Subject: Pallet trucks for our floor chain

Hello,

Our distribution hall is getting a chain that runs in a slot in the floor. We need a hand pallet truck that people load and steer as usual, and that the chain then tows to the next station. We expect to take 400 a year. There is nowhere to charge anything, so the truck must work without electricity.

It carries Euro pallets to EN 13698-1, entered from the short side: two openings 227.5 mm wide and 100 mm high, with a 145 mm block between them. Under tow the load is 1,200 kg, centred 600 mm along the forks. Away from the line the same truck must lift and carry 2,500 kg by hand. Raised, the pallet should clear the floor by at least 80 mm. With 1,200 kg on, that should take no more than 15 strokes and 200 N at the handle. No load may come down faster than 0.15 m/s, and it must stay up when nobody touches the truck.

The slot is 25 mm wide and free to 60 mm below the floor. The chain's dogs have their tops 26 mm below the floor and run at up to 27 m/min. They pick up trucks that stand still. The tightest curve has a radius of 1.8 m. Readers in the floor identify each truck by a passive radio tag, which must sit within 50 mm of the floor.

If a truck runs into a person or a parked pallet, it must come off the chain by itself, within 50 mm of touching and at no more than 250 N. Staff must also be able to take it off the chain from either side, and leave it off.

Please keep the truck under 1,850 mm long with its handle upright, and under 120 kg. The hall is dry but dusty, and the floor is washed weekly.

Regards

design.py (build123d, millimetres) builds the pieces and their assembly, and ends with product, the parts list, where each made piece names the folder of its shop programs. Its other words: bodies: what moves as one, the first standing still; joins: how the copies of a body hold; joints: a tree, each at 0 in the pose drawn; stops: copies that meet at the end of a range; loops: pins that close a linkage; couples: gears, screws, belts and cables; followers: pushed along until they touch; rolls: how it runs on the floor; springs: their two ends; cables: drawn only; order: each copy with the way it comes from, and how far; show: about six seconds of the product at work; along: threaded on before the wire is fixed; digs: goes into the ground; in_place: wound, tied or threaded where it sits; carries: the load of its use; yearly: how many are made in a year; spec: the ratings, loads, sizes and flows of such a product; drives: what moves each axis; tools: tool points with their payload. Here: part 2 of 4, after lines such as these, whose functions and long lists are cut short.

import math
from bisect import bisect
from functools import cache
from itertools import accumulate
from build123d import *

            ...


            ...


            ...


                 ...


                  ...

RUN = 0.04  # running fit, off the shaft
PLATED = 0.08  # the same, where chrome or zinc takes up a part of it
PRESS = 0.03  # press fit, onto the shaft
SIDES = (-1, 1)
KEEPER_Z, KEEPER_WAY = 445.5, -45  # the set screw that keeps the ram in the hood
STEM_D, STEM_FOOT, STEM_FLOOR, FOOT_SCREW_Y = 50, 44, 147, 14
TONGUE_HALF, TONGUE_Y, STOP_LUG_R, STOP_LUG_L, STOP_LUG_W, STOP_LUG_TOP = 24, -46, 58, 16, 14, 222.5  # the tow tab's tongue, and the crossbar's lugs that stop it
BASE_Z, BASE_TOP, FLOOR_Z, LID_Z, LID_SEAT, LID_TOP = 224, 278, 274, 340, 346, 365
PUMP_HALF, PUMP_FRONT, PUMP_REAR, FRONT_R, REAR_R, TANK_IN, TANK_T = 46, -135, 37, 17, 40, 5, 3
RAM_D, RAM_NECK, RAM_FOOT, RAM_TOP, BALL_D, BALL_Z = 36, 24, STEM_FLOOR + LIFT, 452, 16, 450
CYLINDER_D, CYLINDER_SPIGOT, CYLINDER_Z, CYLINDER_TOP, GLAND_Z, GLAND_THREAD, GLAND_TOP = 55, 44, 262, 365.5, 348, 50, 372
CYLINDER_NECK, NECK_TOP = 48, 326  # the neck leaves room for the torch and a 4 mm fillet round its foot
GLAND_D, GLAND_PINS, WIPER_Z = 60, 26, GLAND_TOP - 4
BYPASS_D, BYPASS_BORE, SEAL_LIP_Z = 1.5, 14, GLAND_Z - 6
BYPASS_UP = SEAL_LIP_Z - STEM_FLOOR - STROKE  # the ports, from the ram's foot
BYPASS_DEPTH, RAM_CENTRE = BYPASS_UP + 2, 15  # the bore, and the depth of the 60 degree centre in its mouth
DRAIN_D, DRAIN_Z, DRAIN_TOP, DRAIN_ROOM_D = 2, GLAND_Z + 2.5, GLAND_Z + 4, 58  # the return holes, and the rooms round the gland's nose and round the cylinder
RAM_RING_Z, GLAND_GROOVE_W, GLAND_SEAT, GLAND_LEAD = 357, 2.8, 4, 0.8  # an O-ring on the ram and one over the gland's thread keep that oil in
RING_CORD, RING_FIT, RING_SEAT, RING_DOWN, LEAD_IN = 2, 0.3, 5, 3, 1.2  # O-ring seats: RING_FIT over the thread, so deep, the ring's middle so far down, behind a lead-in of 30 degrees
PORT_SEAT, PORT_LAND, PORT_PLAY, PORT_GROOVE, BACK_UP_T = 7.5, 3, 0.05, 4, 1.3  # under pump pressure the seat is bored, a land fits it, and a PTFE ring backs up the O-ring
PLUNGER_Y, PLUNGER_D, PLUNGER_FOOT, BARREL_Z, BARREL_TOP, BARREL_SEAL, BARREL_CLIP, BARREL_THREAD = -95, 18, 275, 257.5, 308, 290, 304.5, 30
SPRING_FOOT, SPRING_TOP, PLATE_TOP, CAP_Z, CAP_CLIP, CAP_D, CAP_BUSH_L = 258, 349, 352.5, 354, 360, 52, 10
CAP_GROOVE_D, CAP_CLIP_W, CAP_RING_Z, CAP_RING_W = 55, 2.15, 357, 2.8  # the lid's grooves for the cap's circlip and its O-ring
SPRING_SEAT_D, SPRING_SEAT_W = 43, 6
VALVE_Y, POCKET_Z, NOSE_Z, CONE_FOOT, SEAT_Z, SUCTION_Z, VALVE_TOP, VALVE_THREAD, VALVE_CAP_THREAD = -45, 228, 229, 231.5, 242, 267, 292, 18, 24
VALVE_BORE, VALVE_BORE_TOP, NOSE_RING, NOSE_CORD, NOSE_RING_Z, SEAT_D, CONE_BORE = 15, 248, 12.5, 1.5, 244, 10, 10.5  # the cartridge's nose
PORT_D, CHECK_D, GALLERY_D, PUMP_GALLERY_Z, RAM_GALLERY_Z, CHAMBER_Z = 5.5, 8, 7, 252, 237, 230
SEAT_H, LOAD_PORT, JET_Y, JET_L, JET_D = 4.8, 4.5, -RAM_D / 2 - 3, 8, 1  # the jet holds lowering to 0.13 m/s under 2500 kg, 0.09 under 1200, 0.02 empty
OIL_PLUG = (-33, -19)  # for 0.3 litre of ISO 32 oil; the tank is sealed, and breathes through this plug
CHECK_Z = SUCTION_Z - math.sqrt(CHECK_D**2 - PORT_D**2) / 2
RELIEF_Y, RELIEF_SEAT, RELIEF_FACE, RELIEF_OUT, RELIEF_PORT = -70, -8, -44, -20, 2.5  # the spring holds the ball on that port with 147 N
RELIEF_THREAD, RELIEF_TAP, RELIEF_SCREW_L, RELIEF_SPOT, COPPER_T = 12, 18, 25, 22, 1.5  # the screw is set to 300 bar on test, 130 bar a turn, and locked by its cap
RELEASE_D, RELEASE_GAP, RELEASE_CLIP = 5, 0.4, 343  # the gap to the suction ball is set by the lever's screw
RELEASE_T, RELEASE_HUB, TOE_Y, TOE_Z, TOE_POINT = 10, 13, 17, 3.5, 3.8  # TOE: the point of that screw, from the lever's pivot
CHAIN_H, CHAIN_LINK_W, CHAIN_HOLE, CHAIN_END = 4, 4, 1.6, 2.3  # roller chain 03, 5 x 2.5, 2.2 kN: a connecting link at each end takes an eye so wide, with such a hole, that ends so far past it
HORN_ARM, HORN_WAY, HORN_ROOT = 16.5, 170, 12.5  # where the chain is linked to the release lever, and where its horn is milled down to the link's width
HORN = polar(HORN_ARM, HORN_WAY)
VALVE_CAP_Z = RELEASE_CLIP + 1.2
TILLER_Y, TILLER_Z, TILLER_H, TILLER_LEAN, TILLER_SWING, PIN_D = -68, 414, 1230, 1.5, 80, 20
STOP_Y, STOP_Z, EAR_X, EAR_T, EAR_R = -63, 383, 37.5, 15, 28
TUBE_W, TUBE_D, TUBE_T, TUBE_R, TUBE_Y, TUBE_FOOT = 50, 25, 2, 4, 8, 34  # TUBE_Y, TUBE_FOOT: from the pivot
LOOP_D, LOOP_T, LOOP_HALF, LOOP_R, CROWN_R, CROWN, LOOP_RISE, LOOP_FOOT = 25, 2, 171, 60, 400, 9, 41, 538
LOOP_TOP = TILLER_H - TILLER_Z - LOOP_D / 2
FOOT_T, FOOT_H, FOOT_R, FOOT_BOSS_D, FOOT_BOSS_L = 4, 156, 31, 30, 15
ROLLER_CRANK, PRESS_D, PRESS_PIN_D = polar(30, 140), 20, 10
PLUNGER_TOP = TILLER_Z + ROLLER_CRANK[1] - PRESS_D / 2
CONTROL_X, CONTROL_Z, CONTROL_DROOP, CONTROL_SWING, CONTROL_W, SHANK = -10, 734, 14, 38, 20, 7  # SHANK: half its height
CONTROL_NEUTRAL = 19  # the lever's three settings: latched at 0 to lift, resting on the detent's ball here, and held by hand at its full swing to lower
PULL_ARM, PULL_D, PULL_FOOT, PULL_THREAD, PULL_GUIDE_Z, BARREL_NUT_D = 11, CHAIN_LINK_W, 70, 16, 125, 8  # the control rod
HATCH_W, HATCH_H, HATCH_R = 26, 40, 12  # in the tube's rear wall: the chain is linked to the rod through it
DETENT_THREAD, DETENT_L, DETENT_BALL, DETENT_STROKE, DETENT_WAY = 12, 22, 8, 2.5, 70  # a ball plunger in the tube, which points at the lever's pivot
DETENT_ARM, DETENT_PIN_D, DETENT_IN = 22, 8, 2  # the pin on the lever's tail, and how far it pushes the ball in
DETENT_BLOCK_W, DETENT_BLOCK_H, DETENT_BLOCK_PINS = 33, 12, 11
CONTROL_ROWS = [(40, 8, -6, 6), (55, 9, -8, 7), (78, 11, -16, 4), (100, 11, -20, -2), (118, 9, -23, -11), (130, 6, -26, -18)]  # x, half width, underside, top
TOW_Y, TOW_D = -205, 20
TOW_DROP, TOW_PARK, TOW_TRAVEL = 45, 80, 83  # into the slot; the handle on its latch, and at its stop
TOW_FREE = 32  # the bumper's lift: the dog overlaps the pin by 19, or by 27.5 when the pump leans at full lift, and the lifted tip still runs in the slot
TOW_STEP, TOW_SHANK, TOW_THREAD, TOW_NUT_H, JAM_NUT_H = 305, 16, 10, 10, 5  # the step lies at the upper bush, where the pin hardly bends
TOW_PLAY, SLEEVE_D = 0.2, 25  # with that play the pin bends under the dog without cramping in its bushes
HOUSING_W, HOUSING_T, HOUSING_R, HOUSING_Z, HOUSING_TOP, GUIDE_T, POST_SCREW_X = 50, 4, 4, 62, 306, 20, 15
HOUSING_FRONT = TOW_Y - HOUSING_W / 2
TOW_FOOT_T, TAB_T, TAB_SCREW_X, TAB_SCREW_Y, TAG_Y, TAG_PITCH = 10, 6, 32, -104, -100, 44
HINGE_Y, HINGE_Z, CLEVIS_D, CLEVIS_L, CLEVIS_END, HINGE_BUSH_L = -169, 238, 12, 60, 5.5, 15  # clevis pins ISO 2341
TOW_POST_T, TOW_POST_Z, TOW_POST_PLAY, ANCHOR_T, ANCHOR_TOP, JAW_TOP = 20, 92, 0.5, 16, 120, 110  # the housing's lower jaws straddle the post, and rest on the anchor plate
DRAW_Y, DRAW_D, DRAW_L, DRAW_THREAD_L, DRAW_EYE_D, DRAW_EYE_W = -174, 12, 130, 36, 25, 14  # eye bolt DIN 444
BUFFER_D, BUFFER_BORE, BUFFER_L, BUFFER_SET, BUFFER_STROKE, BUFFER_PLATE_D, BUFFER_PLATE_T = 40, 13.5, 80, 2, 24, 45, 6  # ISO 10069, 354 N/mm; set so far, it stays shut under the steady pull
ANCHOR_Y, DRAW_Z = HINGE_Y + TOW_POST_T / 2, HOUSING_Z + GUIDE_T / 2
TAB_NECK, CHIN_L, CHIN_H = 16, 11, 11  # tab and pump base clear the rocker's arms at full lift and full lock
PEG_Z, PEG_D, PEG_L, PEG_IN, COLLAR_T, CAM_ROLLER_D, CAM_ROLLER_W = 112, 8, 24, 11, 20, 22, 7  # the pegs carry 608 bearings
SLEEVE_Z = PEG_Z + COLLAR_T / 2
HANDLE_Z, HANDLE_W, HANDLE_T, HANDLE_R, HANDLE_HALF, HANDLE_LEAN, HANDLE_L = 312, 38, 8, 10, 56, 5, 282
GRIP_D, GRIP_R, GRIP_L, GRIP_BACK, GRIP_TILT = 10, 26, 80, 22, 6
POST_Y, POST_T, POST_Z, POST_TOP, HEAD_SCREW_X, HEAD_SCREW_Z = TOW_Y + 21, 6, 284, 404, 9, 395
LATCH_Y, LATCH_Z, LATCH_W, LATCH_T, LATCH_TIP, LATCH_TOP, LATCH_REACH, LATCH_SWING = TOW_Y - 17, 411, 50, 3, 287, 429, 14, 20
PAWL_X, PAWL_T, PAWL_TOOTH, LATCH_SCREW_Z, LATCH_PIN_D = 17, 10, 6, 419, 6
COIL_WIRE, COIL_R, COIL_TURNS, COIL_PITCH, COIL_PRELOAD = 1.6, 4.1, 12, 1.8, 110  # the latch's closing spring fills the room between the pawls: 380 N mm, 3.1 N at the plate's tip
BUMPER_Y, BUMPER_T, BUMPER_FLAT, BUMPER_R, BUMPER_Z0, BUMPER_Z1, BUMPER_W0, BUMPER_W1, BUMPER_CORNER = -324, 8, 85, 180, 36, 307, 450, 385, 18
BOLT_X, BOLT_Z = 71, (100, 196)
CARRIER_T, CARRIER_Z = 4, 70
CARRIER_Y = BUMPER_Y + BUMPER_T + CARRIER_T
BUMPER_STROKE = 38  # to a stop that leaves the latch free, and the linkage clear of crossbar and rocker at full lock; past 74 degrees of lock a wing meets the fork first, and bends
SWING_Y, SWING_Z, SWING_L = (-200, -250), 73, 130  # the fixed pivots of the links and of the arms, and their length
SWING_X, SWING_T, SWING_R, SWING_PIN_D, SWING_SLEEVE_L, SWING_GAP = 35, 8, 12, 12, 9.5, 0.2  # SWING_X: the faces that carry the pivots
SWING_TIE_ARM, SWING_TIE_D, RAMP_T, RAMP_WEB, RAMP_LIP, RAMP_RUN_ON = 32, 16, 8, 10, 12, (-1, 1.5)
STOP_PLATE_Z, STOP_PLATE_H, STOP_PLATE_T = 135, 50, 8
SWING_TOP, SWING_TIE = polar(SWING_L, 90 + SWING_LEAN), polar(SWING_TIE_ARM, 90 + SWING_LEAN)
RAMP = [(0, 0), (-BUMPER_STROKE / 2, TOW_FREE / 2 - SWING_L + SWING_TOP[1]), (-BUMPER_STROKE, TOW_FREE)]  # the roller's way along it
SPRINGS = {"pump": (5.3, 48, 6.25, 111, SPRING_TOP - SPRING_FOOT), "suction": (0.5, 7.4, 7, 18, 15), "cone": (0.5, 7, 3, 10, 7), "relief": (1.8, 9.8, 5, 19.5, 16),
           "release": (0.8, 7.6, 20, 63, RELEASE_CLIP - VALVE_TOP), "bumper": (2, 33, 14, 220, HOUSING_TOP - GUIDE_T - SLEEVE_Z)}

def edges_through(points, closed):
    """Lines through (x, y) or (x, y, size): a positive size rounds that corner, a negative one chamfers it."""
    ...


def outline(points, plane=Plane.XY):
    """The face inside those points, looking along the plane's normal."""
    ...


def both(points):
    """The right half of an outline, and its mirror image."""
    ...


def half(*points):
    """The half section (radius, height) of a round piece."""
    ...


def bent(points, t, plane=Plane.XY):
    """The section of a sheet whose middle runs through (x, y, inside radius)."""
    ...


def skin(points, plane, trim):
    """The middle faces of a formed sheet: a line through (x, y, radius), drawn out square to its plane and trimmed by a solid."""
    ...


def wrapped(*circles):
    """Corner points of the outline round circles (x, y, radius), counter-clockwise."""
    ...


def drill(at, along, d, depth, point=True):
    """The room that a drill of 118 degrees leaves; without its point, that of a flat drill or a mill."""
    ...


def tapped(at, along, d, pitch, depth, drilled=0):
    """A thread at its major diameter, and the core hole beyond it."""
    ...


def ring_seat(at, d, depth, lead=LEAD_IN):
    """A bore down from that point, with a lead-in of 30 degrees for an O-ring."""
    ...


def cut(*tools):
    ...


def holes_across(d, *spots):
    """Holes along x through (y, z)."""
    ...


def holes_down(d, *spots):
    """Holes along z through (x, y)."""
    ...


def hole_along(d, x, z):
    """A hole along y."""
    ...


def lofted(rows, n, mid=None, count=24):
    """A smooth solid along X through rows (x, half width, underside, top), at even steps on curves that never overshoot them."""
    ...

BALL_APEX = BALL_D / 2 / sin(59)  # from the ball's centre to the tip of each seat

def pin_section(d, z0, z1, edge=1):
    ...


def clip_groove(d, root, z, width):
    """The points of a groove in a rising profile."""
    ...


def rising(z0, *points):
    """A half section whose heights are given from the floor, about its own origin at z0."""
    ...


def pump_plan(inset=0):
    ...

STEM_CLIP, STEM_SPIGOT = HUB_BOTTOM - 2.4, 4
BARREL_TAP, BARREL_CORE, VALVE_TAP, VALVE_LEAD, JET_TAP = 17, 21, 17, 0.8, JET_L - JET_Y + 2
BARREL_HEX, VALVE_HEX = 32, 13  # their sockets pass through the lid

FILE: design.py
@cache
def make_pump_base():
    """Origin: on the steering axis, in its underside."""
    floor, down, up = FLOOR_Z - BASE_Z, (0, 0, -1), (0, 0, 1)
    pump, valve = (0, PLUNGER_Y, floor), (0, VALVE_Y, floor)
    feed, relief = PUMP_GALLERY_Z - BASE_Z, (-PUMP_HALF, RELIEF_Y, PUMP_GALLERY_Z - BASE_Z)
    with BuildPart() as base:
        extrude(pump_plan(), BASE_TOP - BASE_Z)
        chamfer(base.edges().group_by(Axis.Z)[-1], 3)
        with Locations((0, PUMP_FRONT, 0)):
            Box(2 * PUMP_HALF, 2 * CHIN_L, 2 * CHIN_H, mode=Mode.SUBTRACT)
        extrude(Pos(0, 0, floor) * pump_plan(TANK_IN - 0.2), BASE_TOP - FLOOR_Z, mode=Mode.SUBTRACT)
        cut(drill((0, 0, 0), up, STEM_D, STEM_SPIGOT + 0.5, False), drill((0, 0, floor), down, CYLINDER_SPIGOT, FLOOR_Z - CYLINDER_Z + 0.5, False))
        holes_down(RAM_D + 4, (0, 0))
        cut(ring_seat(pump, BARREL_THREAD + RING_FIT, PORT_SEAT), drill(pump, down, BARREL_THREAD, BARREL_TAP, False), drill(pump, down, BARREL_THREAD - 1.5, BARREL_CORE, False), drill(pump, down, PLUNGER_D + 2, FLOOR_Z - CHAMBER_Z, False))
        with BuildSketch(Plane(pump)):
            Circle((SPRING_SEAT_D + SPRING_SEAT_W) / 2)
            Circle((SPRING_SEAT_D - SPRING_SEAT_W) / 2, mode=Mode.SUBTRACT)
        extrude(amount=SPRING_FOOT - FLOOR_Z, mode=Mode.SUBTRACT)
        cut(ring_seat(valve, VALVE_THREAD + RING_FIT, PORT_SEAT), drill(valve, down, VALVE_THREAD, VALVE_TAP, False), drill(valve, down, VALVE_THREAD - 1.5, FLOOR_Z - VALVE_BORE_TOP, False),
            ring_seat((0, VALVE_Y, VALVE_BORE_TOP - BASE_Z), VALVE_BORE, VALVE_BORE_TOP - POCKET_Z, VALVE_LEAD))
        cut(*tapped((0, PUMP_FRONT, feed), (0, 1, 0), 8, 1, 11, VALVE_Y - PUMP_FRONT - 6), *tapped((0, PUMP_REAR, RAM_GALLERY_Z - BASE_Z), (0, -1, 0), 8, 1, 11, PUMP_REAR))
        cut(*tapped((0, 0, RAM_GALLERY_Z - BASE_Z), (0, -1, 0), 6, 1, JET_TAP, -VALVE_Y - 3))
        cut(drill(relief, (1, 0, 0), RELIEF_SPOT, PUMP_HALF + RELIEF_FACE, False), drill(relief, (1, 0, 0), RELIEF_THREAD, PUMP_HALF + RELIEF_FACE + RELIEF_TAP, False), drill(relief, (1, 0, 0), RELIEF_THREAD - 1.5, PUMP_HALF + RELIEF_SEAT, False),
            drill(relief, (1, 0, 0), RELIEF_PORT, PUMP_HALF - 2), drill((RELIEF_OUT, RELIEF_Y, floor), down, 5, floor - feed))
        for side in SIDES:
            cut(*tapped((side * TAB_SCREW_X, TAB_SCREW_Y, 0), up, 8, 1.25, 17, 21))
    return base.part


@cache
def make_tank_half():
    """Two of these, one of them upside down, are welded to a ring. Origin: on the steering axis, half way up."""
    inset = TANK_IN + TANK_T / 2
    front, rear, wall = PUMP_FRONT + inset, PUMP_REAR - inset, PUMP_HALF - inset
    with BuildPart() as tank:
        extrude(bent([(0, front), (wall, front, FRONT_R - TANK_IN - TANK_T), (wall, rear, REAR_R - TANK_IN - TANK_T), (0, rear)], TANK_T), (LID_SEAT - FLOOR_Z) / 2, both=True)
    return tank.part


LID_RING_D = CYLINDER_D + 1.5 * RING_CORD + RING_FIT


@cache
def make_pump_lid():
    """It is welded to the tank only; an O-ring seals it to the cylinder, so no heat reaches the gland's thread."""
    top, down = LID_TOP - LID_Z, (0, 0, -1)
    with BuildPart() as lid:
        extrude(pump_plan(), top)
        chamfer(lid.edges().group_by(Axis.Z)[-1], 1)
        extrude(pump_plan(TANK_IN - 0.2), LID_SEAT - LID_Z, mode=Mode.SUBTRACT)
        holes_down(CYLINDER_D + 0.2, (0, 0))
        cut(drill((0, 0, 0), (0, 0, 1), DRAIN_ROOM_D, DRAIN_TOP - LID_Z, False))
        cut(ring_seat((0, 0, top), LID_RING_D, RING_DOWN + RING_CORD / 2))
        holes_down(VALVE_CAP_THREAD, (0, VALVE_Y))
        cut(ring_seat((0, VALVE_Y, top), VALVE_CAP_THREAD + RING_FIT, RING_SEAT))
        holes_down(CAP_D - 2, (0, PLUNGER_Y))
        cut(*tapped((*OIL_PLUG, top), down, 8, 1, 11, top))
        cut(drill((0, PLUNGER_Y, top), down, CAP_D, LID_TOP - CAP_Z, False))
        cut(*[drill((0, PLUNGER_Y, z - LID_Z), (0, 0, 1), CAP_GROOVE_D, width, False) for z, width in ((CAP_CLIP, CAP_CLIP_W), (CAP_RING_Z - CAP_RING_W / 2, CAP_RING_W))])
    return lid.part


@cache
def make_ear():
    """Origin: the tiller's pivot."""
    foot = LID_TOP - TILLER_Z
    with BuildPart() as ear:
        extrude(outline([(-50, foot), (38, foot), (30, foot + 7, 12), (EAR_R, EAR_R, EAR_R - 1), (-EAR_R + 3, EAR_R, EAR_R - 3), (-42, foot + 10, 20)], Plane.YZ), EAR_T / 2, both=True)
        holes_across(PIN_D, (0, 0), (STOP_Y - TILLER_Y, STOP_Z - TILLER_Z))
        for z in (0, STOP_Z - TILLER_Z):
            hole_along(5, 0, z)
    return ear.part


@cache
def make_cylinder():
    r, thread = RAM_D / 2, GLAND_THREAD / 2
    with BuildPart() as cylinder:
        revolve(rising(CYLINDER_Z, (r, CYLINDER_Z, -1), (CYLINDER_SPIGOT / 2 - 0.1, CYLINDER_Z, -0.5), (CYLINDER_SPIGOT / 2 - 0.1, FLOOR_Z), (CYLINDER_NECK / 2, FLOOR_Z), (CYLINDER_NECK / 2, NECK_TOP),
                       (CYLINDER_D / 2, NECK_TOP + (CYLINDER_D - CYLINDER_NECK) / 2), (CYLINDER_D / 2, CYLINDER_TOP, -0.8), (thread, CYLINDER_TOP),
                       (thread, DRAIN_TOP), (thread + 0.2, DRAIN_TOP), (thread + 0.2, GLAND_Z), (r + 5, GLAND_Z, -0.5), (r + 5, GLAND_Z - 8), (r, GLAND_Z - 8, -0.5)), Axis.Z)
        cut(ring_seat((0, 0, CYLINDER_TOP - CYLINDER_Z), GLAND_THREAD + RING_FIT, GLAND_SEAT, GLAND_LEAD))
        holes_across(DRAIN_D, (0, DRAIN_Z - CYLINDER_Z))
    return cylinder.part


@cache
def make_gland_nut():
    r, thread = RAM_D / 2 + 0.1, GLAND_THREAD / 2
    nose, root = thread - 1, thread - 0.75 * RING_CORD
    grooves = [point for z in (DRAIN_Z - DRAIN_D / 2, RAM_RING_Z - GLAND_GROOVE_W / 2) for point in clip_groove(2 * r, RAM_D + 1.5 * RING_CORD + RING_FIT, z, GLAND_GROOVE_W)]  # one gathers the bypass oil, one holds the O-ring
    with BuildPart() as gland:
        revolve(rising(GLAND_Z, (r, GLAND_Z), (nose, GLAND_Z), (nose, DRAIN_TOP - 0.5), (thread, DRAIN_TOP + 0.5), (thread, CYLINDER_TOP - 3.8), (root, CYLINDER_TOP - 3.8), (root, CYLINDER_TOP + 0.2),
                       (GLAND_D / 2, CYLINDER_TOP + 0.2), (GLAND_D / 2, GLAND_TOP, -1), (RAM_D / 2 + 4, GLAND_TOP), (RAM_D / 2 + 4, WIPER_Z), (r, WIPER_Z), *grooves[::-1]), Axis.Z)
        holes_across(DRAIN_D, (0, DRAIN_Z - GLAND_Z))
        cut(*[drill((side * GLAND_PINS, 0, GLAND_TOP - GLAND_Z), (0, 0, -1), 4, 3.5) for side in SIDES])  # for a pin spanner
    return gland.part


@cache
def make_ram_piston():
    r, pocket = (RAM_D - PLATED) / 2, BALL_D / 2 + 0.25
    with BuildPart() as ram:
        revolve(rising(RAM_FOOT, (0, RAM_FOOT + RAM_CENTRE), (RAM_CENTRE * tan(30), RAM_FOOT), (r - 1.5, RAM_FOOT), (r, RAM_FOOT + 4), *clip_groove(2 * r, RAM_NECK, KEEPER_Z - 4, 8), (r, RAM_TOP, -0.5),
                       (pocket, RAM_TOP), (pocket, BALL_Z - BALL_APEX + pocket / tan(59)), (0, BALL_Z - BALL_APEX)), Axis.Z)
        cut(drill((0, 0, 0), (0, 0, 1), BYPASS_BORE, BYPASS_DEPTH))
        holes_across(BYPASS_D, (0, BYPASS_UP))  # their mouths are broken, to spare the seal's lip
    return ram.part


RING_GROOVE_Z, BACK_UP_Z = FLOOR_Z - PORT_LAND - PORT_GROOVE, FLOOR_Z - PORT_LAND - BACK_UP_T
PORT_RING_Z = (RING_GROOVE_Z + BACK_UP_Z) / 2


def ring_groove(d):
    """The points of the O-ring's groove and of the land above it, between a thread and the flange that seats on the tank's floor."""
    root, land = d / 2 - 0.75 * RING_CORD, (d + RING_FIT - PORT_PLAY) / 2
    return [(d / 2, RING_GROOVE_Z), (root, RING_GROOVE_Z), (root, FLOOR_Z - PORT_LAND), (land, FLOOR_Z - PORT_LAND), (land, FLOOR_Z)]


@cache
def make_pump_barrel():
    thread, bore = BARREL_THREAD / 2, PLUNGER_D / 2 + 0.1
    with BuildPart() as barrel:
        revolve(rising(BARREL_Z, (bore, BARREL_Z), (thread, BARREL_Z, -1), *ring_groove(BARREL_THREAD), (18, FLOOR_Z), (18, BARREL_TOP, -0.5), (13, BARREL_TOP, -0.5),
                       *clip_groove(26, 27.2, BARREL_CLIP, 1.3)[::-1], (13, BARREL_SEAL), (bore, BARREL_SEAL)), Axis.Z)
        with Locations((0, 0, BARREL_TOP - BARREL_Z)), PolarLocations(BARREL_HEX / 2 + 5, 6):
            Box(10, 40, 20, mode=Mode.SUBTRACT)
    return barrel.part


@cache
def make_plunger():
    r = (PLUNGER_D - PLATED) / 2
    with BuildPart() as plunger:
        revolve(rising(PLUNGER_FOOT, (0, PLUNGER_FOOT), (r - 1, PLUNGER_FOOT), (r, PLUNGER_FOOT + 3), *clip_groove(2 * r, 17, PLATE_TOP, 1.3), (r, PLUNGER_TOP, -0.5), (0, PLUNGER_TOP)), Axis.Z)
    return plunger.part


@cache
def make_spring_plate():
    r, outer = PLUNGER_D / 2, SPRINGS["pump"][1] / 2
    with BuildPart() as plate:
        revolve(rising(SPRING_TOP, (r, SPRING_TOP), (outer, SPRING_TOP), (outer, PLATE_TOP, -0.5), (r, PLATE_TOP)), Axis.Z)
    return plate.part


@cache
def make_plunger_cap():
    """Its bush is the plunger's upper guide."""
    seat, outer, wiper = PLUNGER_D / 2 + 1, CAP_D / 2 - 0.05, CAP_Z + CAP_BUSH_L
    with BuildPart() as cap:
        revolve(rising(CAP_Z, (seat, CAP_Z), (outer - 0.5, CAP_Z), (outer, CAP_Z + 1), (outer, CAP_CLIP), (17, CAP_CLIP), (17, wiper + 5, -1), (seat + 3, wiper + 5), (seat + 3, wiper), (seat, wiper, -0.5)), Axis.Z)
    return cap.part


INLET_Z, OUTLET_Z, VALVE_THREAD_Z = FLOOR_Z + 4, CONE_FOOT + 4, FLOOR_Z - VALVE_TAP + 0.5


@cache
def make_valve_body():
    """A cartridge: ball, seat, cone and springs go in from its nose on the bench, and it is tested and changed as one."""
    thread, port, guide, nose, seat_top = VALVE_THREAD / 2, PORT_D / 2, RELEASE_D / 2, VALVE_BORE / 2 - 0.05, SEAT_Z + SEAT_H
    outside = [(nose - 0.6, NOSE_Z, -0.5), (nose - 0.6, SEAT_Z - 2), (nose, SEAT_Z - 1), *clip_groove(2 * nose, NOSE_RING, NOSE_RING_Z - 1, 2), (nose, VALVE_THREAD_Z), (thread, VALVE_THREAD_Z, -1), *ring_groove(VALVE_THREAD),
               (11, FLOOR_Z), (11, VALVE_TOP - 6, -0.5), (7.4, VALVE_TOP - 6), (7.4, VALVE_TOP, -0.5)]
    inside = [(guide, VALVE_TOP), (guide, INLET_Z + 3), (port, INLET_Z + 3), (port, SUCTION_Z), (4.5, SUCTION_Z), (4.5, seat_top), (SEAT_D / 2, seat_top), (SEAT_D / 2, SEAT_Z), (CONE_BORE / 2, SEAT_Z - 1), (CONE_BORE / 2, NOSE_Z, -0.3)]
    with BuildPart() as body:
        revolve(rising(NOSE_Z, *outside, *inside), Axis.Z)
        for d, z in ((4, OUTLET_Z), (5, PUMP_GALLERY_Z), (4, INLET_Z)):
            hole_along(d, 0, z - NOSE_Z)
        with Locations((0, 0, VALVE_TOP - NOSE_Z)), PolarLocations(VALVE_HEX / 2 + 5, 6):
            Box(10, 30, 12, mode=Mode.SUBTRACT)
    return body.part


@cache
def make_valve_seat():
    """Its bore and face are ground hard, and meet in the edge that seals."""
    with BuildPart() as seat:
        revolve(half((LOAD_PORT / 2, 0), ((SEAT_D + PRESS) / 2, 0), ((SEAT_D + PRESS) / 2, SEAT_H, -0.2), (LOAD_PORT / 2, SEAT_H)), Axis.Z)
    return seat.part


CONE_BACK, CONE_GAP = CONE_FOOT + SPRINGS["cone"][4], 4.8  # at neutral the ball is 3.7 off its seat, and still short of the cone
CONE_R, CONE_STEM_R, CONE_NECK, CONE_GUIDE_TOP, CONE_FLAT = 4.6, 1.25, (0.4, 1.4), 8.5, 1.5  # heights from the seat's edge


@cache
def make_valve_cone():
    """Three lands guide it in the seat's bore, and the oil passes the flats between them."""
    port, guide, back, tip = LOAD_PORT / 2, (LOAD_PORT - RUN) / 2, CONE_BACK - SEAT_Z, CHECK_Z - CHECK_D / 2 - CONE_GAP - SEAT_Z
    low, high = CONE_NECK
    with BuildPart() as cone:
        revolve(half((0, back - 3), (2.6, back - 3, -0.5), (2.6, back), (CONE_R, back), (CONE_R, port - CONE_R), (port - low, low), (CONE_STEM_R, low), (CONE_STEM_R, high), (guide, high),
                     (guide, CONE_GUIDE_TOP, -0.3), (CONE_STEM_R, CONE_GUIDE_TOP), (CONE_STEM_R, tip), (0, tip)), Axis.Z)
        with Locations((0, 0, high)), PolarLocations(CONE_FLAT, 3):
            Box(LOAD_PORT, LOAD_PORT, CONE_GUIDE_TOP, align=(Align.MIN, Align.CENTER, Align.MIN), mode=Mode.SUBTRACT)
    return cone.part


RELEASE_FOOT, RELEASE_NOSE, RELEASE_TOP = CHECK_Z + CHECK_D / 2 + RELEASE_GAP, INLET_Z + 8, STOP_Z + TOE_Z


@cache
def make_release_pin():
    r = (RELEASE_D - RUN) / 2
    with BuildPart() as pin:
        revolve(rising(RELEASE_FOOT, (0, RELEASE_FOOT), (1.5, RELEASE_FOOT), (1.5, RELEASE_NOSE), (r, RELEASE_NOSE), *clip_groove(2 * r, 4, RELEASE_CLIP, 0.75), (r, RELEASE_TOP, -0.3), (0, RELEASE_TOP)), Axis.Z)
    return pin.part


VALVE_CAP_PINS, VALVE_CAP_TOP, VALVE_CAP_BORE, PIN_SEAL_D, PIN_SEAL_H = 7.5, LID_TOP + 2.5, RELEASE_D + 0.2, 9, 2
VALVE_CAP_GROOVE = LID_TOP - RING_DOWN - 0.75 * RING_CORD


@cache
def make_valve_cap():
    """It guides the release pin and holds that pin's seal; an O-ring seals it to the lid."""
    r, thread, seal = VALVE_CAP_BORE / 2, VALVE_CAP_THREAD / 2, VALVE_CAP_TOP - PIN_SEAL_H
    with BuildPart() as cap:
        revolve(rising(VALVE_CAP_Z, (r, VALVE_CAP_Z), (thread, VALVE_CAP_Z, -1), *clip_groove(2 * thread, 2 * thread - 1.5 * RING_CORD, VALVE_CAP_GROOVE, 1.5 * RING_CORD), (thread, LID_TOP), (14, LID_TOP), (14, VALVE_CAP_TOP, -0.5),
                       (PIN_SEAL_D / 2, VALVE_CAP_TOP, -0.3), (PIN_SEAL_D / 2, seal), (r, seal)), Axis.Z)
        cut(*[drill((side * VALVE_CAP_PINS, 0, VALVE_CAP_TOP - VALVE_CAP_Z), (0, 0, -1), 3, 3.5) for side in SIDES])  # for a pin spanner
    return cap.part


@cache
def release_blank():
    """Origin: the stop pin. The horn is slender, so that the chain's second link clears it."""
    horn = [(0, -CHAIN_END), (HORN_ARM + CHAIN_END, -CHAIN_END, CHAIN_END - 0.1), (HORN_ARM + CHAIN_END, CHAIN_END, CHAIN_END - 0.1), (0, 3 * CHAIN_END)]
    with BuildPart() as blank:
        with BuildSketch(Plane.YZ):
            Circle(RELEASE_HUB)
            add(outline([(*turned(point, HORN_WAY), *point[2:]) for point in horn]))
            add(outline([(0, TOE_Z + 3), (TOE_Y + 5.5, TOE_Z + 3, 1), (TOE_Y + 5.5, RELEASE_HUB, 1), (0, RELEASE_HUB)]))
        extrude(amount=RELEASE_T / 2, both=True)
        holes_across(PIN_D + 0.2, (0, 0))
    return blank.part


@cache
def make_release_lever():
    """The chain's connecting link straddles its horn."""
    with BuildPart() as lever:
        add(release_blank())
        holes_across(CHAIN_HOLE, HORN)
        holes_down(5, (0, TOE_Y))
        with Locations(*[(side * (CHAIN_LINK_W + RELEASE_T) / 2, -HORN_ROOT, 0) for side in SIDES]):
            Box(RELEASE_T, 10, 40, align=(Align.CENTER, Align.MAX, Align.CENTER), mode=Mode.SUBTRACT)
    return lever.part


@cache
def make_spring(kind):
    """The room that its coils take."""
    wire, outer, _, _, fitted = SPRINGS[kind]
    with BuildPart() as spring:
        with BuildSketch():
            Circle(outer / 2)
            Circle(outer / 2 - wire, mode=Mode.SUBTRACT)
        extrude(amount=fitted)
    return spring.part


def make_pump_spring(): return make_spring("pump")
def make_suction_spring(): return make_spring("suction")
def make_cone_spring(): return make_spring("cone")
def make_relief_spring(): return make_spring("relief")
def make_release_spring(): return make_spring("release")
def make_bumper_spring(): return make_spring("bumper")


# ---------------------------------------------------------------- tiller: its pieces have their origin in the pivot
PIN_END, CHAIN_EYE, CHAIN_EYE_LEAN = EAR_X + EAR_T / 2, 9, 32
STOP_CLIP, STOP_GROOVE, STOP_CLIP_T = RELEASE_T / 2 + 0.2, 15, 1.5  # E-clips on both sides of the release lever


@cache
def make_tiller_pin():
    """The chain's eye is countersunk from both sides, and leans so that the chain is as long with the tiller down as upright. Up is -X."""
    way = Vector(*polar(1, CHAIN_EYE_LEAN), 0)
    with BuildPart() as pin:
        revolve(pin_section(PIN_D - RUN, -PIN_END, PIN_END), Axis.Z)
        with Locations(*[Plane(way * side * PIN_D / 2, z_dir=way * side) for side in SIDES]):
            CounterSinkHole(CHAIN_EYE / 2, PIN_D / 2, PIN_D, 90)
        for side in SIDES:
            hole_along(5, 0, side * EAR_X)
    return pin.part


@cache
def make_stop_pin():
    """It slides in, and spring pins place it; it is drawn out to reach the plunger and the valve."""
    r, width = (PIN_D - RUN) / 2, STOP_CLIP_T + 0.05
    with BuildPart() as pin:
        revolve(half((0, -PIN_END), (r, -PIN_END, -1), *clip_groove(2 * r, STOP_GROOVE, -STOP_CLIP - width, width), *clip_groove(2 * r, STOP_GROOVE, STOP_CLIP, width), (r, PIN_END, -1), (0, PIN_END)), Axis.Z)
        for side in SIDES:
            hole_along(5, 0, side * EAR_X)
    return pin.part


CONTROL_SLOT = [CONTROL_Z + (TUBE_W / 2 - CONTROL_X) * tan(a) + way * SHANK / cos(a) for way, a in ((-1, -CONTROL_DROOP), (1, CONTROL_SWING - CONTROL_DROOP))]

TUBE_TOP = LOOP_TOP - LOOP_D / 2 - 1


def on_lever(arm, angle):
    """(x, z) in the tiller's tube of a point on the control lever, when that is pulled up so far."""
    x, z = polar(arm, angle - CONTROL_DROOP)
    return CONTROL_X + x, CONTROL_Z + z


def on_detent(reach, across=0):
    """(x, z) in the tiller's tube of a point that far from the lever's pivot along the ball plunger's axis."""
    x, z = turned((reach, across), DETENT_WAY)
    return CONTROL_X + x, CONTROL_Z + z


# From lower the release spring pulls the lever back with 0.1 J, until the pin on its tail meets the ball at neutral. It takes 0.16 J, or 15 N at the grip, to pass the ball, which then holds the lever at lift.
BALL_FREE, DETENT_TOUCH = DETENT_ARM + (DETENT_PIN_D + DETENT_BALL) / 2 - DETENT_IN, (DETENT_PIN_D + DETENT_BALL) / 2  # the free ball's centre from the pivot, and from the pin's as they touch
CREST = CONTROL_NEUTRAL - math.degrees(math.acos((DETENT_ARM**2 + BALL_FREE**2 - DETENT_TOUCH**2) / (2 * DETENT_ARM * BALL_FREE)))  # the lever's angle when the pin is under the ball, between lift and neutral
TAIL_WAY, BALL_HELD = DETENT_WAY + CONTROL_DROOP - CREST, DETENT_ARM * cos(CREST) + math.sqrt(DETENT_TOUCH**2 - (DETENT_ARM * sin(CREST)) ** 2)
DETENT_FACE = BALL_FREE - DETENT_BALL / 2 + DETENT_STROKE
DETENT_MIDDLE = DETENT_FACE + DETENT_L / 2
PULL_X, PULL_Z = on_lever(PULL_ARM, 0)
PULL_GUIDES = [(PULL_X + side * (PULL_D + 0.2), PULL_GUIDE_Z) for side in SIDES]  # the rod runs between two spring pins
TUBE_PINS = [(CONTROL_X, CONTROL_Z), *PULL_GUIDES, *[on_detent(DETENT_MIDDLE, side * DETENT_BLOCK_PINS) for side in SIDES]]
HATCH_Z = PULL_FOOT + 2


@cache
def make_tiller_tube():
    """Its origin lies in the tube's middle, level with the pivot."""
    with BuildPart() as tube:
        with BuildSketch(Plane.XY.offset(TUBE_FOOT)):
            RectangleRounded(TUBE_W, TUBE_D, TUBE_R)
            RectangleRounded(TUBE_W - 2 * TUBE_T, TUBE_D - 2 * TUBE_T, TUBE_R - TUBE_T, mode=Mode.SUBTRACT)
        extrude(amount=TUBE_TOP - TUBE_FOOT)
        extrude(outline(both([(CONTROL_W / 2 + 0.4, CONTROL_SLOT[0], 1.5), (CONTROL_W / 2 + 0.4, CONTROL_SLOT[1], 1.5)]), Plane.YZ.offset(TUBE_W / 2)), -6, mode=Mode.SUBTRACT)
        for x, z in TUBE_PINS:
            hole_along(4, x, z)
        with BuildSketch(Plane.XZ), Locations((0, HATCH_Z)):
            RectangleRounded(HATCH_W, HATCH_H, HATCH_R)
        extrude(amount=-TUBE_D, mode=Mode.SUBTRACT)
    return tube.part


def loop_line(stock=0):
    """The middle of the loop's tube, from the right foot over the crown; stock: what is left on for the mitre."""
    apex = LOOP_TOP + CROWN_R / cos(CROWN) - CROWN_R
    right = [(TUBE_W / 2 - stock * cos(LOOP_RISE), LOOP_FOOT - stock * sin(LOOP_RISE)), (LOOP_HALF, LOOP_FOOT + (LOOP_HALF - TUBE_W / 2) * tan(LOOP_RISE), LOOP_R), (LOOP_HALF, apex - LOOP_HALF * tan(CROWN), LOOP_R)]
    return both([*right, (0, apex, CROWN_R)])


LOOP_STOCK = 16


@cache
def make_tiller_loop():
    path = Plane.XZ * Wire(edges_through(loop_line(LOOP_STOCK), False))
    with BuildPart() as loop:
        with BuildSketch(Plane(path @ 0, z_dir=path % 0)):
            Circle(LOOP_D / 2)
            Circle(LOOP_D / 2 - LOOP_T, mode=Mode.SUBTRACT)
        sweep(path=path)
        with Locations((0, 0, LOOP_FOOT)):
            Box(TUBE_W, 50, 100, mode=Mode.SUBTRACT)  # the mitres
    return loop.part


@cache
def make_foot_plate():
    """The stop pin runs in the notch of its rim, and beds in one end of it when the tiller is upright, in the other when it is down."""
    stop, top = (STOP_Y - TILLER_Y, STOP_Z - TILLER_Z), TUBE_Y + FOOT_H * tan(TILLER_LEAN)
    with BuildPart() as plate:
        with BuildSketch(Plane.YZ):
            add(outline(wrapped((0, 0, FOOT_R), (top + 13, FOOT_H - 4, 4), (top - 13, FOOT_H - 4, 4), (*ROLLER_CRANK, 14))))
            SlotArc(Edge.make_three_point_arc(*[turned(stop, -k * TILLER_SWING / 2) for k in range(3)]), PIN_D + 0.1, mode=Mode.SUBTRACT)
        extrude(amount=FOOT_T / 2, both=True)
        holes_across(FOOT_BOSS_D + 0.2, (0, 0))
        holes_across(PRESS_PIN_D, ROLLER_CRANK)
    return plate.part


@cache
def make_foot_boss():
    with BuildPart() as boss:
        revolve(half((11.5, 0, -0.5), (FOOT_BOSS_D / 2, 0, -0.5), (FOOT_BOSS_D / 2, FOOT_BOSS_L, -0.3), (11.5, FOOT_BOSS_L, -0.5)), Axis.Z)
    return boss.part


@cache
def make_roller_pin():
    """It slides through one foot plate and the roller's bushes, and its head is pressed into the other."""
    r, head, end = (PRESS_PIN_D - RUN) / 2, (PRESS_PIN_D + PRESS) / 2, TUBE_W / 2 + FOOT_T
    with BuildPart() as pin:
        revolve(half((0, -end), (r, -end, -0.4), (r, end - FOOT_T), (head, end - FOOT_T), (head, end, -0.2), (0, end)), Axis.Z)
    return pin.part


@cache
def make_control_lever():
    """Origin: its own pivot; the shank lies along X. The detent's pin is bedded in the end of its tail, to 1 over its middle."""
    tail = [(0, -SHANK), (DETENT_ARM + 1, -SHANK, 2), (DETENT_ARM + 1, SHANK, 2), (0, SHANK)]
    with BuildPart() as lever:
        extrude(outline([(-SHANK, -SHANK, SHANK - 1), (47, -SHANK), (47, SHANK), (-SHANK, SHANK, SHANK - 1)], Plane.XZ), CONTROL_W / 2, both=True)
        chamfer(lever.edges().filter_by(Axis.X), 1.5)
        extrude(outline([(*turned(point, TAIL_WAY), *point[2:]) for point in tail], Plane.XZ), CONTROL_W / 2, both=True)
        add(lofted(CONTROL_ROWS, (2.6, 2.6), count=14))
        hole_along(4.2, 0, 0)
        hole_along(DETENT_PIN_D + 0.1, *polar(DETENT_ARM, TAIL_WAY))
        hole_along(BARREL_NUT_D + 0.3, PULL_ARM, 0)
        with BuildSketch():
            with Locations((PULL_ARM, 0)):
                SlotOverall(12, PULL_D + 1)
        extrude(amount=2 * SHANK, both=True, mode=Mode.SUBTRACT)
    return lever.part


@cache
def make_detent_block():
    """It holds the ball plunger, and goes in through the lever's slot."""
    with BuildPart() as block:
        Box(DETENT_BLOCK_W, CONTROL_W, DETENT_BLOCK_H)
        holes_down(DETENT_THREAD, (0, 0))
        for side in SIDES:
            hole_along(4, side * DETENT_BLOCK_PINS, 0)
    return block.part


@cache
def make_barrel_nut():
    """It rocks in the control lever, and the control rod is screwed into it."""
    with BuildPart() as nut:
        revolve(pin_section(BARREL_NUT_D, 0.5 - CONTROL_W / 2, CONTROL_W / 2 - 0.5, 0.5), Axis.Z)
        hole_along(PULL_D, 0, 0)
    return nut.part


PULL_TOP = PULL_Z - PULL_FOOT + PULL_THREAD / 2


@cache
def make_control_rod():
    """Origin: the eye in its foot, which takes the chain's connecting link."""
    with BuildPart() as rod:
        revolve(pin_section(PULL_D, -CHAIN_END, PULL_TOP, 0.5), Axis.Z)
        holes_across(CHAIN_HOLE, (0, 0))
    return rod.part


# ---------------------------------------------------------------- tow gear: several origins lie on the tow pin's axis
INSIDE = HOUSING_W / 2 - HOUSING_T
SLOT_BOTTOM, SLOT_TOP, SLOT_W = PEG_Z - 1, HOUSING_TOP - 31, PEG_D + 0.4
BAY_R, BAY_SLOPE = 10, 30


def housing_bays():
    """What is cut from each wall, between the jaw at its foot and the hinge's ear, and over that ear"""
    edge, rear, ear = HOUSING_W / 2, ANCHOR_Y - TOW_Y, TOW_POST_T / 2
    beyond, top = rear + 1.6 * BAY_R, HOUSING_TOP - HOUSING_Z + 1.2 * BAY_R
    flank = lambda z, way: [(beyond, z - HOUSING_Z + way * (rear - beyond) * tan(BAY_SLOPE)), (edge, z - HOUSING_Z + way * (rear - edge) * tan(BAY_SLOPE), BAY_R + 0.5)][::way]
    return [outline([*flank(JAW_TOP, 1), *flank(HINGE_Z - ear, -1)], Plane.YZ), outline([*flank(HINGE_Z + ear, 1), (edge, top), (beyond, top)], Plane.YZ)]


def peg_slot():
    with BuildSketch(Plane.YZ, mode=Mode.PRIVATE) as slot, Locations((0, (SLOT_BOTTOM + SLOT_TOP) / 2 - HOUSING_Z)):
        SlotCenterToCenter(SLOT_TOP - SLOT_BOTTOM, SLOT_W, rotation=90)
    return slot.sketch.face()


@cache
def make_pin_housing():
    """A box section, opened at the back. Its walls reach back in two ears for the hinge, and in two jaws at the foot."""
    wall, rear = (HOUSING_W - HOUSING_T) / 2, ANCHOR_Y - TOW_Y
    with BuildPart() as housing:
        extrude(bent([(-wall, rear), (-wall, -wall, HOUSING_R), (wall, -wall, HOUSING_R), (wall, rear)], HOUSING_T), HOUSING_TOP - HOUSING_Z)
        for opening in (*housing_bays(), peg_slot()):
            extrude(opening, HOUSING_W, both=True, mode=Mode.SUBTRACT)
        holes_across(9, (SWING_Y[0] - TOW_Y, SWING_Z - HOUSING_Z))  # run-out for the tap
        holes_across(CLEVIS_D, (HINGE_Y - TOW_Y, HINGE_Z - HOUSING_Z), (DRAW_Y - TOW_Y, DRAW_Z - HOUSING_Z))
    return housing.part


def channel_plan(rear, play):
    """What fits into the housing."""
    return both([(INSIDE - play, play - INSIDE, -4), (INSIDE - play, rear)])


@cache
def make_guide_block():
    """The upper one, for the sleeve's bush and the latch post."""
    with BuildPart() as block:
        extrude(outline(channel_plan(POST_Y - TOW_Y, 0.1)), GUIDE_T)
        holes_down(SLEEVE_D + 3, (0, 0))
        for side in SIDES:
            cut(*tapped((side * POST_SCREW_X, POST_Y - TOW_Y, GUIDE_T / 2), (0, -1, 0), 6, 1, 8.5, 12))
    return block.part


@cache
def make_foot_block():
    """The lower one, for the pin's bush. Its tail is forked for the draw bolt."""
    eye, rear = DRAW_Y - TOW_Y, ANCHOR_Y - TOW_Y - 1
    with BuildPart() as block:
        extrude(outline(channel_plan(rear, 0.1)), GUIDE_T)
        holes_down(TOW_D + 3, (0, 0))
        extrude(outline(both([(DRAW_EYE_W / 2 + 0.5, eye - DRAW_EYE_D / 2 - 1.5, 2), (DRAW_EYE_W / 2 + 0.5, rear)])), GUIDE_T, mode=Mode.SUBTRACT)
        holes_across(CLEVIS_D, (eye, GUIDE_T / 2))
    return block.part


@cache
def make_tow_foot():
    """It takes the pull to the foot of the stem. Origin: on the steering axis, in its top face."""
    with BuildPart() as foot:
        extrude(outline(both([(STEM_D / 2 + 7, ANCHOR_Y - 10, 6), (STEM_D / 2 + 7, STEM_D / 2 + 5, 20)])), -TOW_FOOT_T)
        holes_down(10.5, *[(0, side * FOOT_SCREW_Y) for side in SIDES])
        holes_down(4, *[(0, TAG_Y + side * TAG_PITCH / 2) for side in SIDES])
    return foot.part


@cache
def make_tow_tab():
    """It holds the post's head, and its tongue stops the steering. Origin: on the steering axis, in its top face."""
    wide, rear = TAB_SCREW_X + 13, TAB_SCREW_Y + 14
    with BuildPart() as tab:
        extrude(outline(both([(TAB_NECK, ANCHOR_Y), (TAB_NECK, TAB_SCREW_Y - 18, 8), (wide, TAB_SCREW_Y - 14, 10), (wide, rear, 10), (TONGUE_HALF, rear, 6), (TONGUE_HALF, TONGUE_Y, 3)])), -TAB_T)
        with Locations(*[Location((side * TAB_SCREW_X, TAB_SCREW_Y, -TAB_T), (180, 0, 0)) for side in SIDES]):
            CounterSinkHole(4.5, 9, TAB_T, 90)
    return tab.part


TOW_POST_HALF, ANCHOR_HOLE = INSIDE - TOW_POST_PLAY, 14


@cache
def make_tow_post():
    """Origin: the middle of the housing's hinge."""
    with BuildPart() as post:
        extrude(outline(both([(TOW_POST_HALF, TOW_POST_Z - HINGE_Z), (TOW_POST_HALF, CLEVIS_D, -1)]), Plane.XZ), TOW_POST_T / 2, both=True)
        holes_across(CLEVIS_D + 2, (0, 0))
    return post.part


@cache
def make_anchor_plate():
    """It stands on the tow foot and laps the post; the buffer bears on its back. Origin: the draw bolt's hole, in its front face."""
    with BuildPart() as plate:
        extrude(outline(both([(HOUSING_W / 2, STEM_FOOT - DRAW_Z), (HOUSING_W / 2, ANCHOR_TOP - DRAW_Z, 4)]), Plane.XZ), -ANCHOR_T)
        hole_along(ANCHOR_HOLE, 0, 0)
    return plate.part


@cache
def make_buffer_plate():
    with BuildPart() as plate:
        revolve(half((DRAW_D / 2 + 0.5, 0), (BUFFER_PLATE_D / 2, 0), (BUFFER_PLATE_D / 2, BUFFER_PLATE_T), (DRAW_D / 2 + 0.5, BUFFER_PLATE_T)), Axis.Z)
    return plate.part


@cache
def make_lift_collar():
    """The handle's sleeve stands on it. Its pegs take the ramps' thrust to the housing, so the pin floats free."""
    with BuildPart() as collar:
        extrude(outline(channel_plan(18, 0.5)), COLLAR_T / 2, both=True)
        holes_down(TOW_D + 1, (0, 0))
        holes_across(PEG_D, (0, 0))
    return collar.part


TOW_NUT_Z = HANDLE_Z + HANDLE_T + TOW_DROP
TOW_TOP = TOW_NUT_Z + TOW_NUT_H + JAM_NUT_H + 1
SLEEVE_BORE = TOW_D + TOW_PLAY


def step_cone(r):
    """(radius, height) on the cone at which the pin's step meets the end of the sleeve's bore."""
    return r, TOW_STEP + (SLEEVE_BORE / 2 - r) / tan(59)


@cache
def make_tow_pin():
    """Origin: its tip. Two nuts on its top set how deep it hangs in the slot."""
    r, shank, neck = (TOW_D - TOW_PLAY) / 2, TOW_SHANK / 2 - 0.15, TOW_NUT_Z - 10
    with BuildPart() as pin:
        revolve(half((0, 0), (r, 0, -2), step_cone(r), step_cone(shank), (shank, neck), (TOW_THREAD / 2, neck), (TOW_THREAD / 2, TOW_TOP, -1), (0, TOW_TOP)), Axis.Z)
    return pin.part


@cache
def make_lift_sleeve():
    r, top = (SLEEVE_D - TOW_PLAY) / 2, HANDLE_Z + HANDLE_T
    with BuildPart() as sleeve:
        revolve(rising(SLEEVE_Z, (SLEEVE_BORE / 2, SLEEVE_Z), (r, SLEEVE_Z, -0.5), (r, top, -0.5), (TOW_SHANK / 2, top), step_cone(TOW_SHANK / 2), step_cone(SLEEVE_BORE / 2)), Axis.Z)
    return sleeve.part


HANDLE_END, HANDLE_STOCK = (HANDLE_HALF + HANDLE_L * sin(HANDLE_LEAN), HANDLE_T / 2 + HANDLE_L * cos(HANDLE_LEAN)), 3


@cache
def make_handle_bar():
    over = (HANDLE_END[0] + HANDLE_STOCK * sin(HANDLE_LEAN), HANDLE_END[1] + HANDLE_STOCK * cos(HANDLE_LEAN))
    with BuildPart() as bar:
        extrude(bent(both([over, (HANDLE_HALF, HANDLE_T / 2, HANDLE_R)]), HANDLE_T, Plane.XZ), HANDLE_W / 2, both=True)
        split(bisect_by=Plane((0, 0, HANDLE_END[1]), z_dir=(0, -sin(GRIP_TILT), cos(GRIP_TILT))), keep=Keep.BOTTOM)  # the loops' seats
        holes_down(SLEEVE_D, (0, 0))
    return bar.part


def grip_place(side):
    return Pos(side * HANDLE_END[0], 0, HANDLE_END[1]) * Rot(GRIP_TILT, 0, 0) * Pos(0, 0, GRIP_D / 2) * Rot(0, side * HANDLE_LEAN, 0)


GRIP_GAP = 0.5


@cache
def make_handle_loop():
    """Origin: in the butt of its ends, which lies on the bar."""
    front, rear, low, high = GRIP_BACK - GRIP_L / 2 - GRIP_R, GRIP_BACK + GRIP_L / 2 + GRIP_R, 0, 2 * GRIP_R
    path = Plane.YZ * Wire(edges_through([(GRIP_GAP / 2, low), (rear, low, GRIP_R), (rear, high, GRIP_R), (front, high, GRIP_R), (front, low, GRIP_R), (-GRIP_GAP / 2, low)], False))
    with BuildPart() as loop:
        with BuildSketch(Plane(path @ 0, z_dir=path % 0)):
            Circle(GRIP_D / 2)
        sweep(path=path)
    return loop.part


@cache
def make_latch_post():
    """Origin: the middle of its foot, in its front face."""
    high, screws = POST_TOP - POST_Z, HOUSING_TOP - GUIDE_T / 2 - POST_Z
    with BuildPart() as post:
        extrude(outline(both([(INSIDE - 0.3, 0, 2), (INSIDE - 0.3, high - 26), (17.5, high - 21), (17.5, high, 2)]), Plane.XZ), -POST_T)
        for side in SIDES:
            hole_along(6.6, side * POST_SCREW_X, screws)
            hole_along(5, side * HEAD_SCREW_X, HEAD_SCREW_Z - POST_Z)
    return post.part


HEAD_T, HEAD_HALF = 3, PAWL_X + PAWL_T / 2 + 0.5
THUMB = (LATCH_REACH, LATCH_TOP - LATCH_T - LATCH_Z)  # the lower rear edge of the latch's thumb piece, from its pivot


@cache
def make_latch_head():
    """Origin: the latch's pivot. The thumb piece stops on its top edges."""
    back, wall = POST_Y + POST_T - LATCH_Y + HEAD_T / 2, HEAD_HALF + HEAD_T / 2
    top, under, low = turned(THUMB, -LATCH_SWING)[1], HANDLE_Z + HANDLE_T + TOW_TRAVEL - LATCH_Z, HEAD_SCREW_Z - 9 - LATCH_Z
    with BuildPart() as head:
        extrude(bent([(-wall, -10), (-wall, back, HEAD_T), (wall, back, HEAD_T), (wall, -10)], HEAD_T, Plane.XY.offset(low)), 40)
        extrude(outline([(-7.5, under, 7), (POST_Y - LATCH_Y - 1.5, under, 1), (POST_Y - LATCH_Y - 1.5, low, 2), (back + 5, low), (back + 5, low + 18), (back - 5, low + 18), (21, top, 4), (-7.5, top, 9)], Plane.YZ), 40, both=True, mode=Mode.INTERSECT)
        holes_across(LATCH_PIN_D, (0, 0))
        for side in SIDES:
            hole_along(5.5, side * HEAD_SCREW_X, HEAD_SCREW_Z - LATCH_Z)
    return head.part


@cache
def make_pawl():
    """Origin: the latch's pivot. The handle bar rides up the ramp and comes to rest on the tooth."""
    face, tooth, throat = HOUSING_FRONT - LATCH_Y, HANDLE_Z + TOW_PARK - LATCH_Z, TOW_Y - HANDLE_W / 2 - 1 - LATCH_Y
    with BuildPart() as pawl:
        extrude(outline([(face, tooth - 20), (throat - 1, tooth - 20), (throat + 1 + PAWL_TOOTH, tooth - 2), (throat + 1 + PAWL_TOOTH, tooth), (throat, tooth), (throat, -7), (7, -7, 6), (9, THUMB[1] - 0.2, 2), (face, THUMB[1] - 0.2, -3)], Plane.YZ), PAWL_T / 2, both=True)
        holes_across(LATCH_PIN_D + 0.2, (0, 0))
        hole_along(5, 0, LATCH_SCREW_Z - LATCH_Z)
    return pawl.part


@cache
def make_latch_plate():
    """Origin: the latch's pivot."""
    face, tip = HOUSING_FRONT - LATCH_Y - LATCH_T / 2, LATCH_TIP - LATCH_Z
    with BuildPart() as plate:
        extrude(bent([(face, tip), (face, THUMB[1] + LATCH_T / 2, LATCH_T), (THUMB[0], THUMB[1] + LATCH_T / 2)], LATCH_T, Plane.YZ), LATCH_W / 2, both=True)
        extrude(outline(both([(14, tip, 5), (LATCH_W / 2, tip + 34, 20), (LATCH_W / 2, 40)]), Plane.XZ), 40, both=True, mode=Mode.INTERSECT)
        for side in SIDES:
            hole_along(5.5, side * PAWL_X, LATCH_SCREW_Z - LATCH_Z)
    return plate.part


COIL_X = PAWL_X - PAWL_T / 2 - COIL_WIRE / 2 - 0.2
COIL_TIPS = [(POST_Y + POST_T - 2 - LATCH_Y, POST_TOP + COIL_WIRE / 2 - LATCH_Z), (HOUSING_FRONT + COIL_WIRE / 2 - LATCH_Y, 10)]  # on the post's top, and behind the plate
COIL_ENDS = [math.degrees(math.atan2(z, y) - way * math.acos(COIL_R / math.hypot(y, z))) for way, (y, z) in zip((1, -1), COIL_TIPS)]  # where the legs leave the coil
COIL_WRAP = 360 * COIL_TURNS + (COIL_ENDS[0] - COIL_ENDS[1]) % 360
COIL_LEGS_X = (COIL_X, COIL_X - COIL_PITCH * COIL_WRAP / 360)


@cache
def make_latch_spring():
    """Origin: the latch's pivot. The ring is the room that its coils take."""
    r = COIL_WIRE / 2
    with BuildPart() as spring:
        revolve(outline([(x, y, r - 0.1) for x, y in ((COIL_LEGS_X[1] - r, COIL_R - r), (COIL_X + r, COIL_R - r), (COIL_X + r, COIL_R + r), (COIL_LEGS_X[1] - r, COIL_R + r))]), Axis.X)
        for x, tip, end in zip(COIL_LEGS_X, COIL_TIPS, COIL_ENDS):
            root = Vector(x, *polar(COIL_R, end))
            add(drill(root, Vector(x, *tip) - root, COIL_WIRE - 0.02, (Vector(x, *tip) - root).length, False))
    return spring.part


@cache
def make_bumper():
    """Origin: on the floor, under the middle of its face."""
    radius, wing = BUMPER_R + BUMPER_T / 2, 60
    corner = (BUMPER_FLAT + radius * tan(wing / 2), BUMPER_T / 2, radius)
    tail = (corner[0] + radius * tan(wing / 2) * cos(wing), corner[1] + radius * tan(wing / 2) * sin(wing))
    with BuildPart(mode=Mode.PRIVATE) as front:
        extrude(outline(both([(BUMPER_W0 / 2, BUMPER_Z0, BUMPER_CORNER), (BUMPER_W1 / 2, BUMPER_Z1, BUMPER_CORNER)]), Plane.XZ), 200, both=True)
    with BuildPart() as bumper:
        thicken(skin([tail, corner, (-corner[0], *corner[1:]), (-tail[0], tail[1])], Plane.XY, front.part), BUMPER_T / 2, both=True)
        for side in SIDES:
            for z in BOLT_Z:
                hole_along(8.5, side * BOLT_X, z)
    return bumper.part


@cache
def make_carrier():
    """Origin: on the floor, under the middle of its back."""
    with BuildPart() as carrier:
        extrude(outline(both([(BUMPER_FLAT, CARRIER_Z, 8), (BUMPER_FLAT, BOLT_Z[1] + 20, 8)]), Plane.XZ), CARRIER_T)
        for side in SIDES:
            for z in BOLT_Z:
                hole_along(8.5, side * BOLT_X, z)
    return carrier.part


RAMP_PIVOTS = [(y + SWING_TOP[0] - TOW_Y, SWING_Z + SWING_TOP[1] - PEG_Z) for y in SWING_Y]


@cache
def make_ramp_plate():
    """Origin: the collar's roller, which rests between the ramp's foot and the lip of its hook. The arms' tie swings under it."""
    front, r, (rear, top) = CARRIER_Y - TOW_Y, CAM_ROLLER_D / 2, RAMP_PIVOTS[0]
    rim, under, (u, v) = r + RAMP_WEB, SWING_Z + SWING_TIE_ARM + SWING_TIE_D - PEG_Z, RAMP_RUN_ON
    with BuildPart() as plate:
        extrude(outline([(front, under), (-BUMPER_STROKE - r, under, 10), (-r, -rim, 15), (rim, -rim, rim - 2), (rim, RAMP_LIP, 4), (rear + r, RAMP_LIP), (rear + r, top + r, r), (front, top + r)], Plane.YZ), RAMP_T / 2, both=True)
        with BuildSketch(Plane.YZ):
            with Locations((0, 0), RAMP_RUN_ON):  # the ramp runs on, so a knock goes to the housing and not to the pegs
                SlotArc(Edge.make_three_point_arc(*RAMP), CAM_ROLLER_D)
            add(outline([(r, 0), (r, TOW_FREE + v + r), (u - BUMPER_STROKE, TOW_FREE + v + r), *RAMP[::-1]]))
        extrude(amount=RAMP_T, both=True, mode=Mode.SUBTRACT)
        holes_across(8, *RAMP_PIVOTS)
    return plate.part


@cache
def make_stop_plate():
    """It joins the ramp plates, and lands on the housing at the end of the bumper's stroke. Origin: the middle of its lower rear edge."""
    with BuildPart() as plate:
        Box(2 * (SWING_X - RAMP_T), STOP_PLATE_T, STOP_PLATE_H, align=(Align.CENTER, Align.MAX, Align.MIN))
    return plate.part


CHEEK_RIM, SWING_CHEEK_T = SWING_Z - HOUSING_Z, SWING_X - HOUSING_W / 2


@cache
def make_swing_cheek():
    """It carries the two fixed pivots of one side. Origin: level with them, on the steering axis."""
    front, rear = min(SWING_Y) - CHEEK_RIM, max(SWING_Y) + CHEEK_RIM
    with BuildPart() as cheek:
        extrude(outline([(front, -CHEEK_RIM, 8), (rear, -CHEEK_RIM), (rear, CHEEK_RIM, 8), (front, CHEEK_RIM, 8)], Plane.YZ), SWING_CHEEK_T / 2, both=True)
        holes_across(8, *[(y, 0) for y in SWING_Y])
    return cheek.part


@cache
def make_swing_link():
    """Origin: its fixed pivot."""
    with BuildPart() as link:
        extrude(outline(wrapped((0, 0, SWING_R), (*SWING_TOP, SWING_R)), Plane.YZ), SWING_T / 2, both=True)
        holes_across(SWING_PIN_D + 2, (0, 0), SWING_TOP)
    return link.part


@cache
def make_swing_arm():
    """Origin: its fixed pivot. The tie makes both arms swing as one, so a push on a wing trips the bumper too."""
    hub = (*SWING_TIE, SWING_TIE_D / 2 + 6)
    with BuildPart() as arm:
        extrude(outline(wrapped((0, 0, SWING_R), hub, (*SWING_TOP, SWING_R), hub), Plane.YZ), SWING_T / 2, both=True)
        holes_across(SWING_PIN_D + 2, (0, 0), SWING_TOP)
        holes_across(SWING_TIE_D + 0.3, SWING_TIE)
    return arm.part


LINK_X = SWING_X + SWING_GAP + 1 + SWING_T / 2


@cache
def make_swing_tie():
    with BuildPart() as tie:
        Cylinder(SWING_TIE_D / 2, 2 * LINK_X + SWING_T)
    return tie.part


# ---------------------------------------------------------------- bought parts
def hexagon(across, z):
    return outline([polar(across / 2 / cos(30), 60 * k) for k in range(6)], Plane.XY.offset(z))
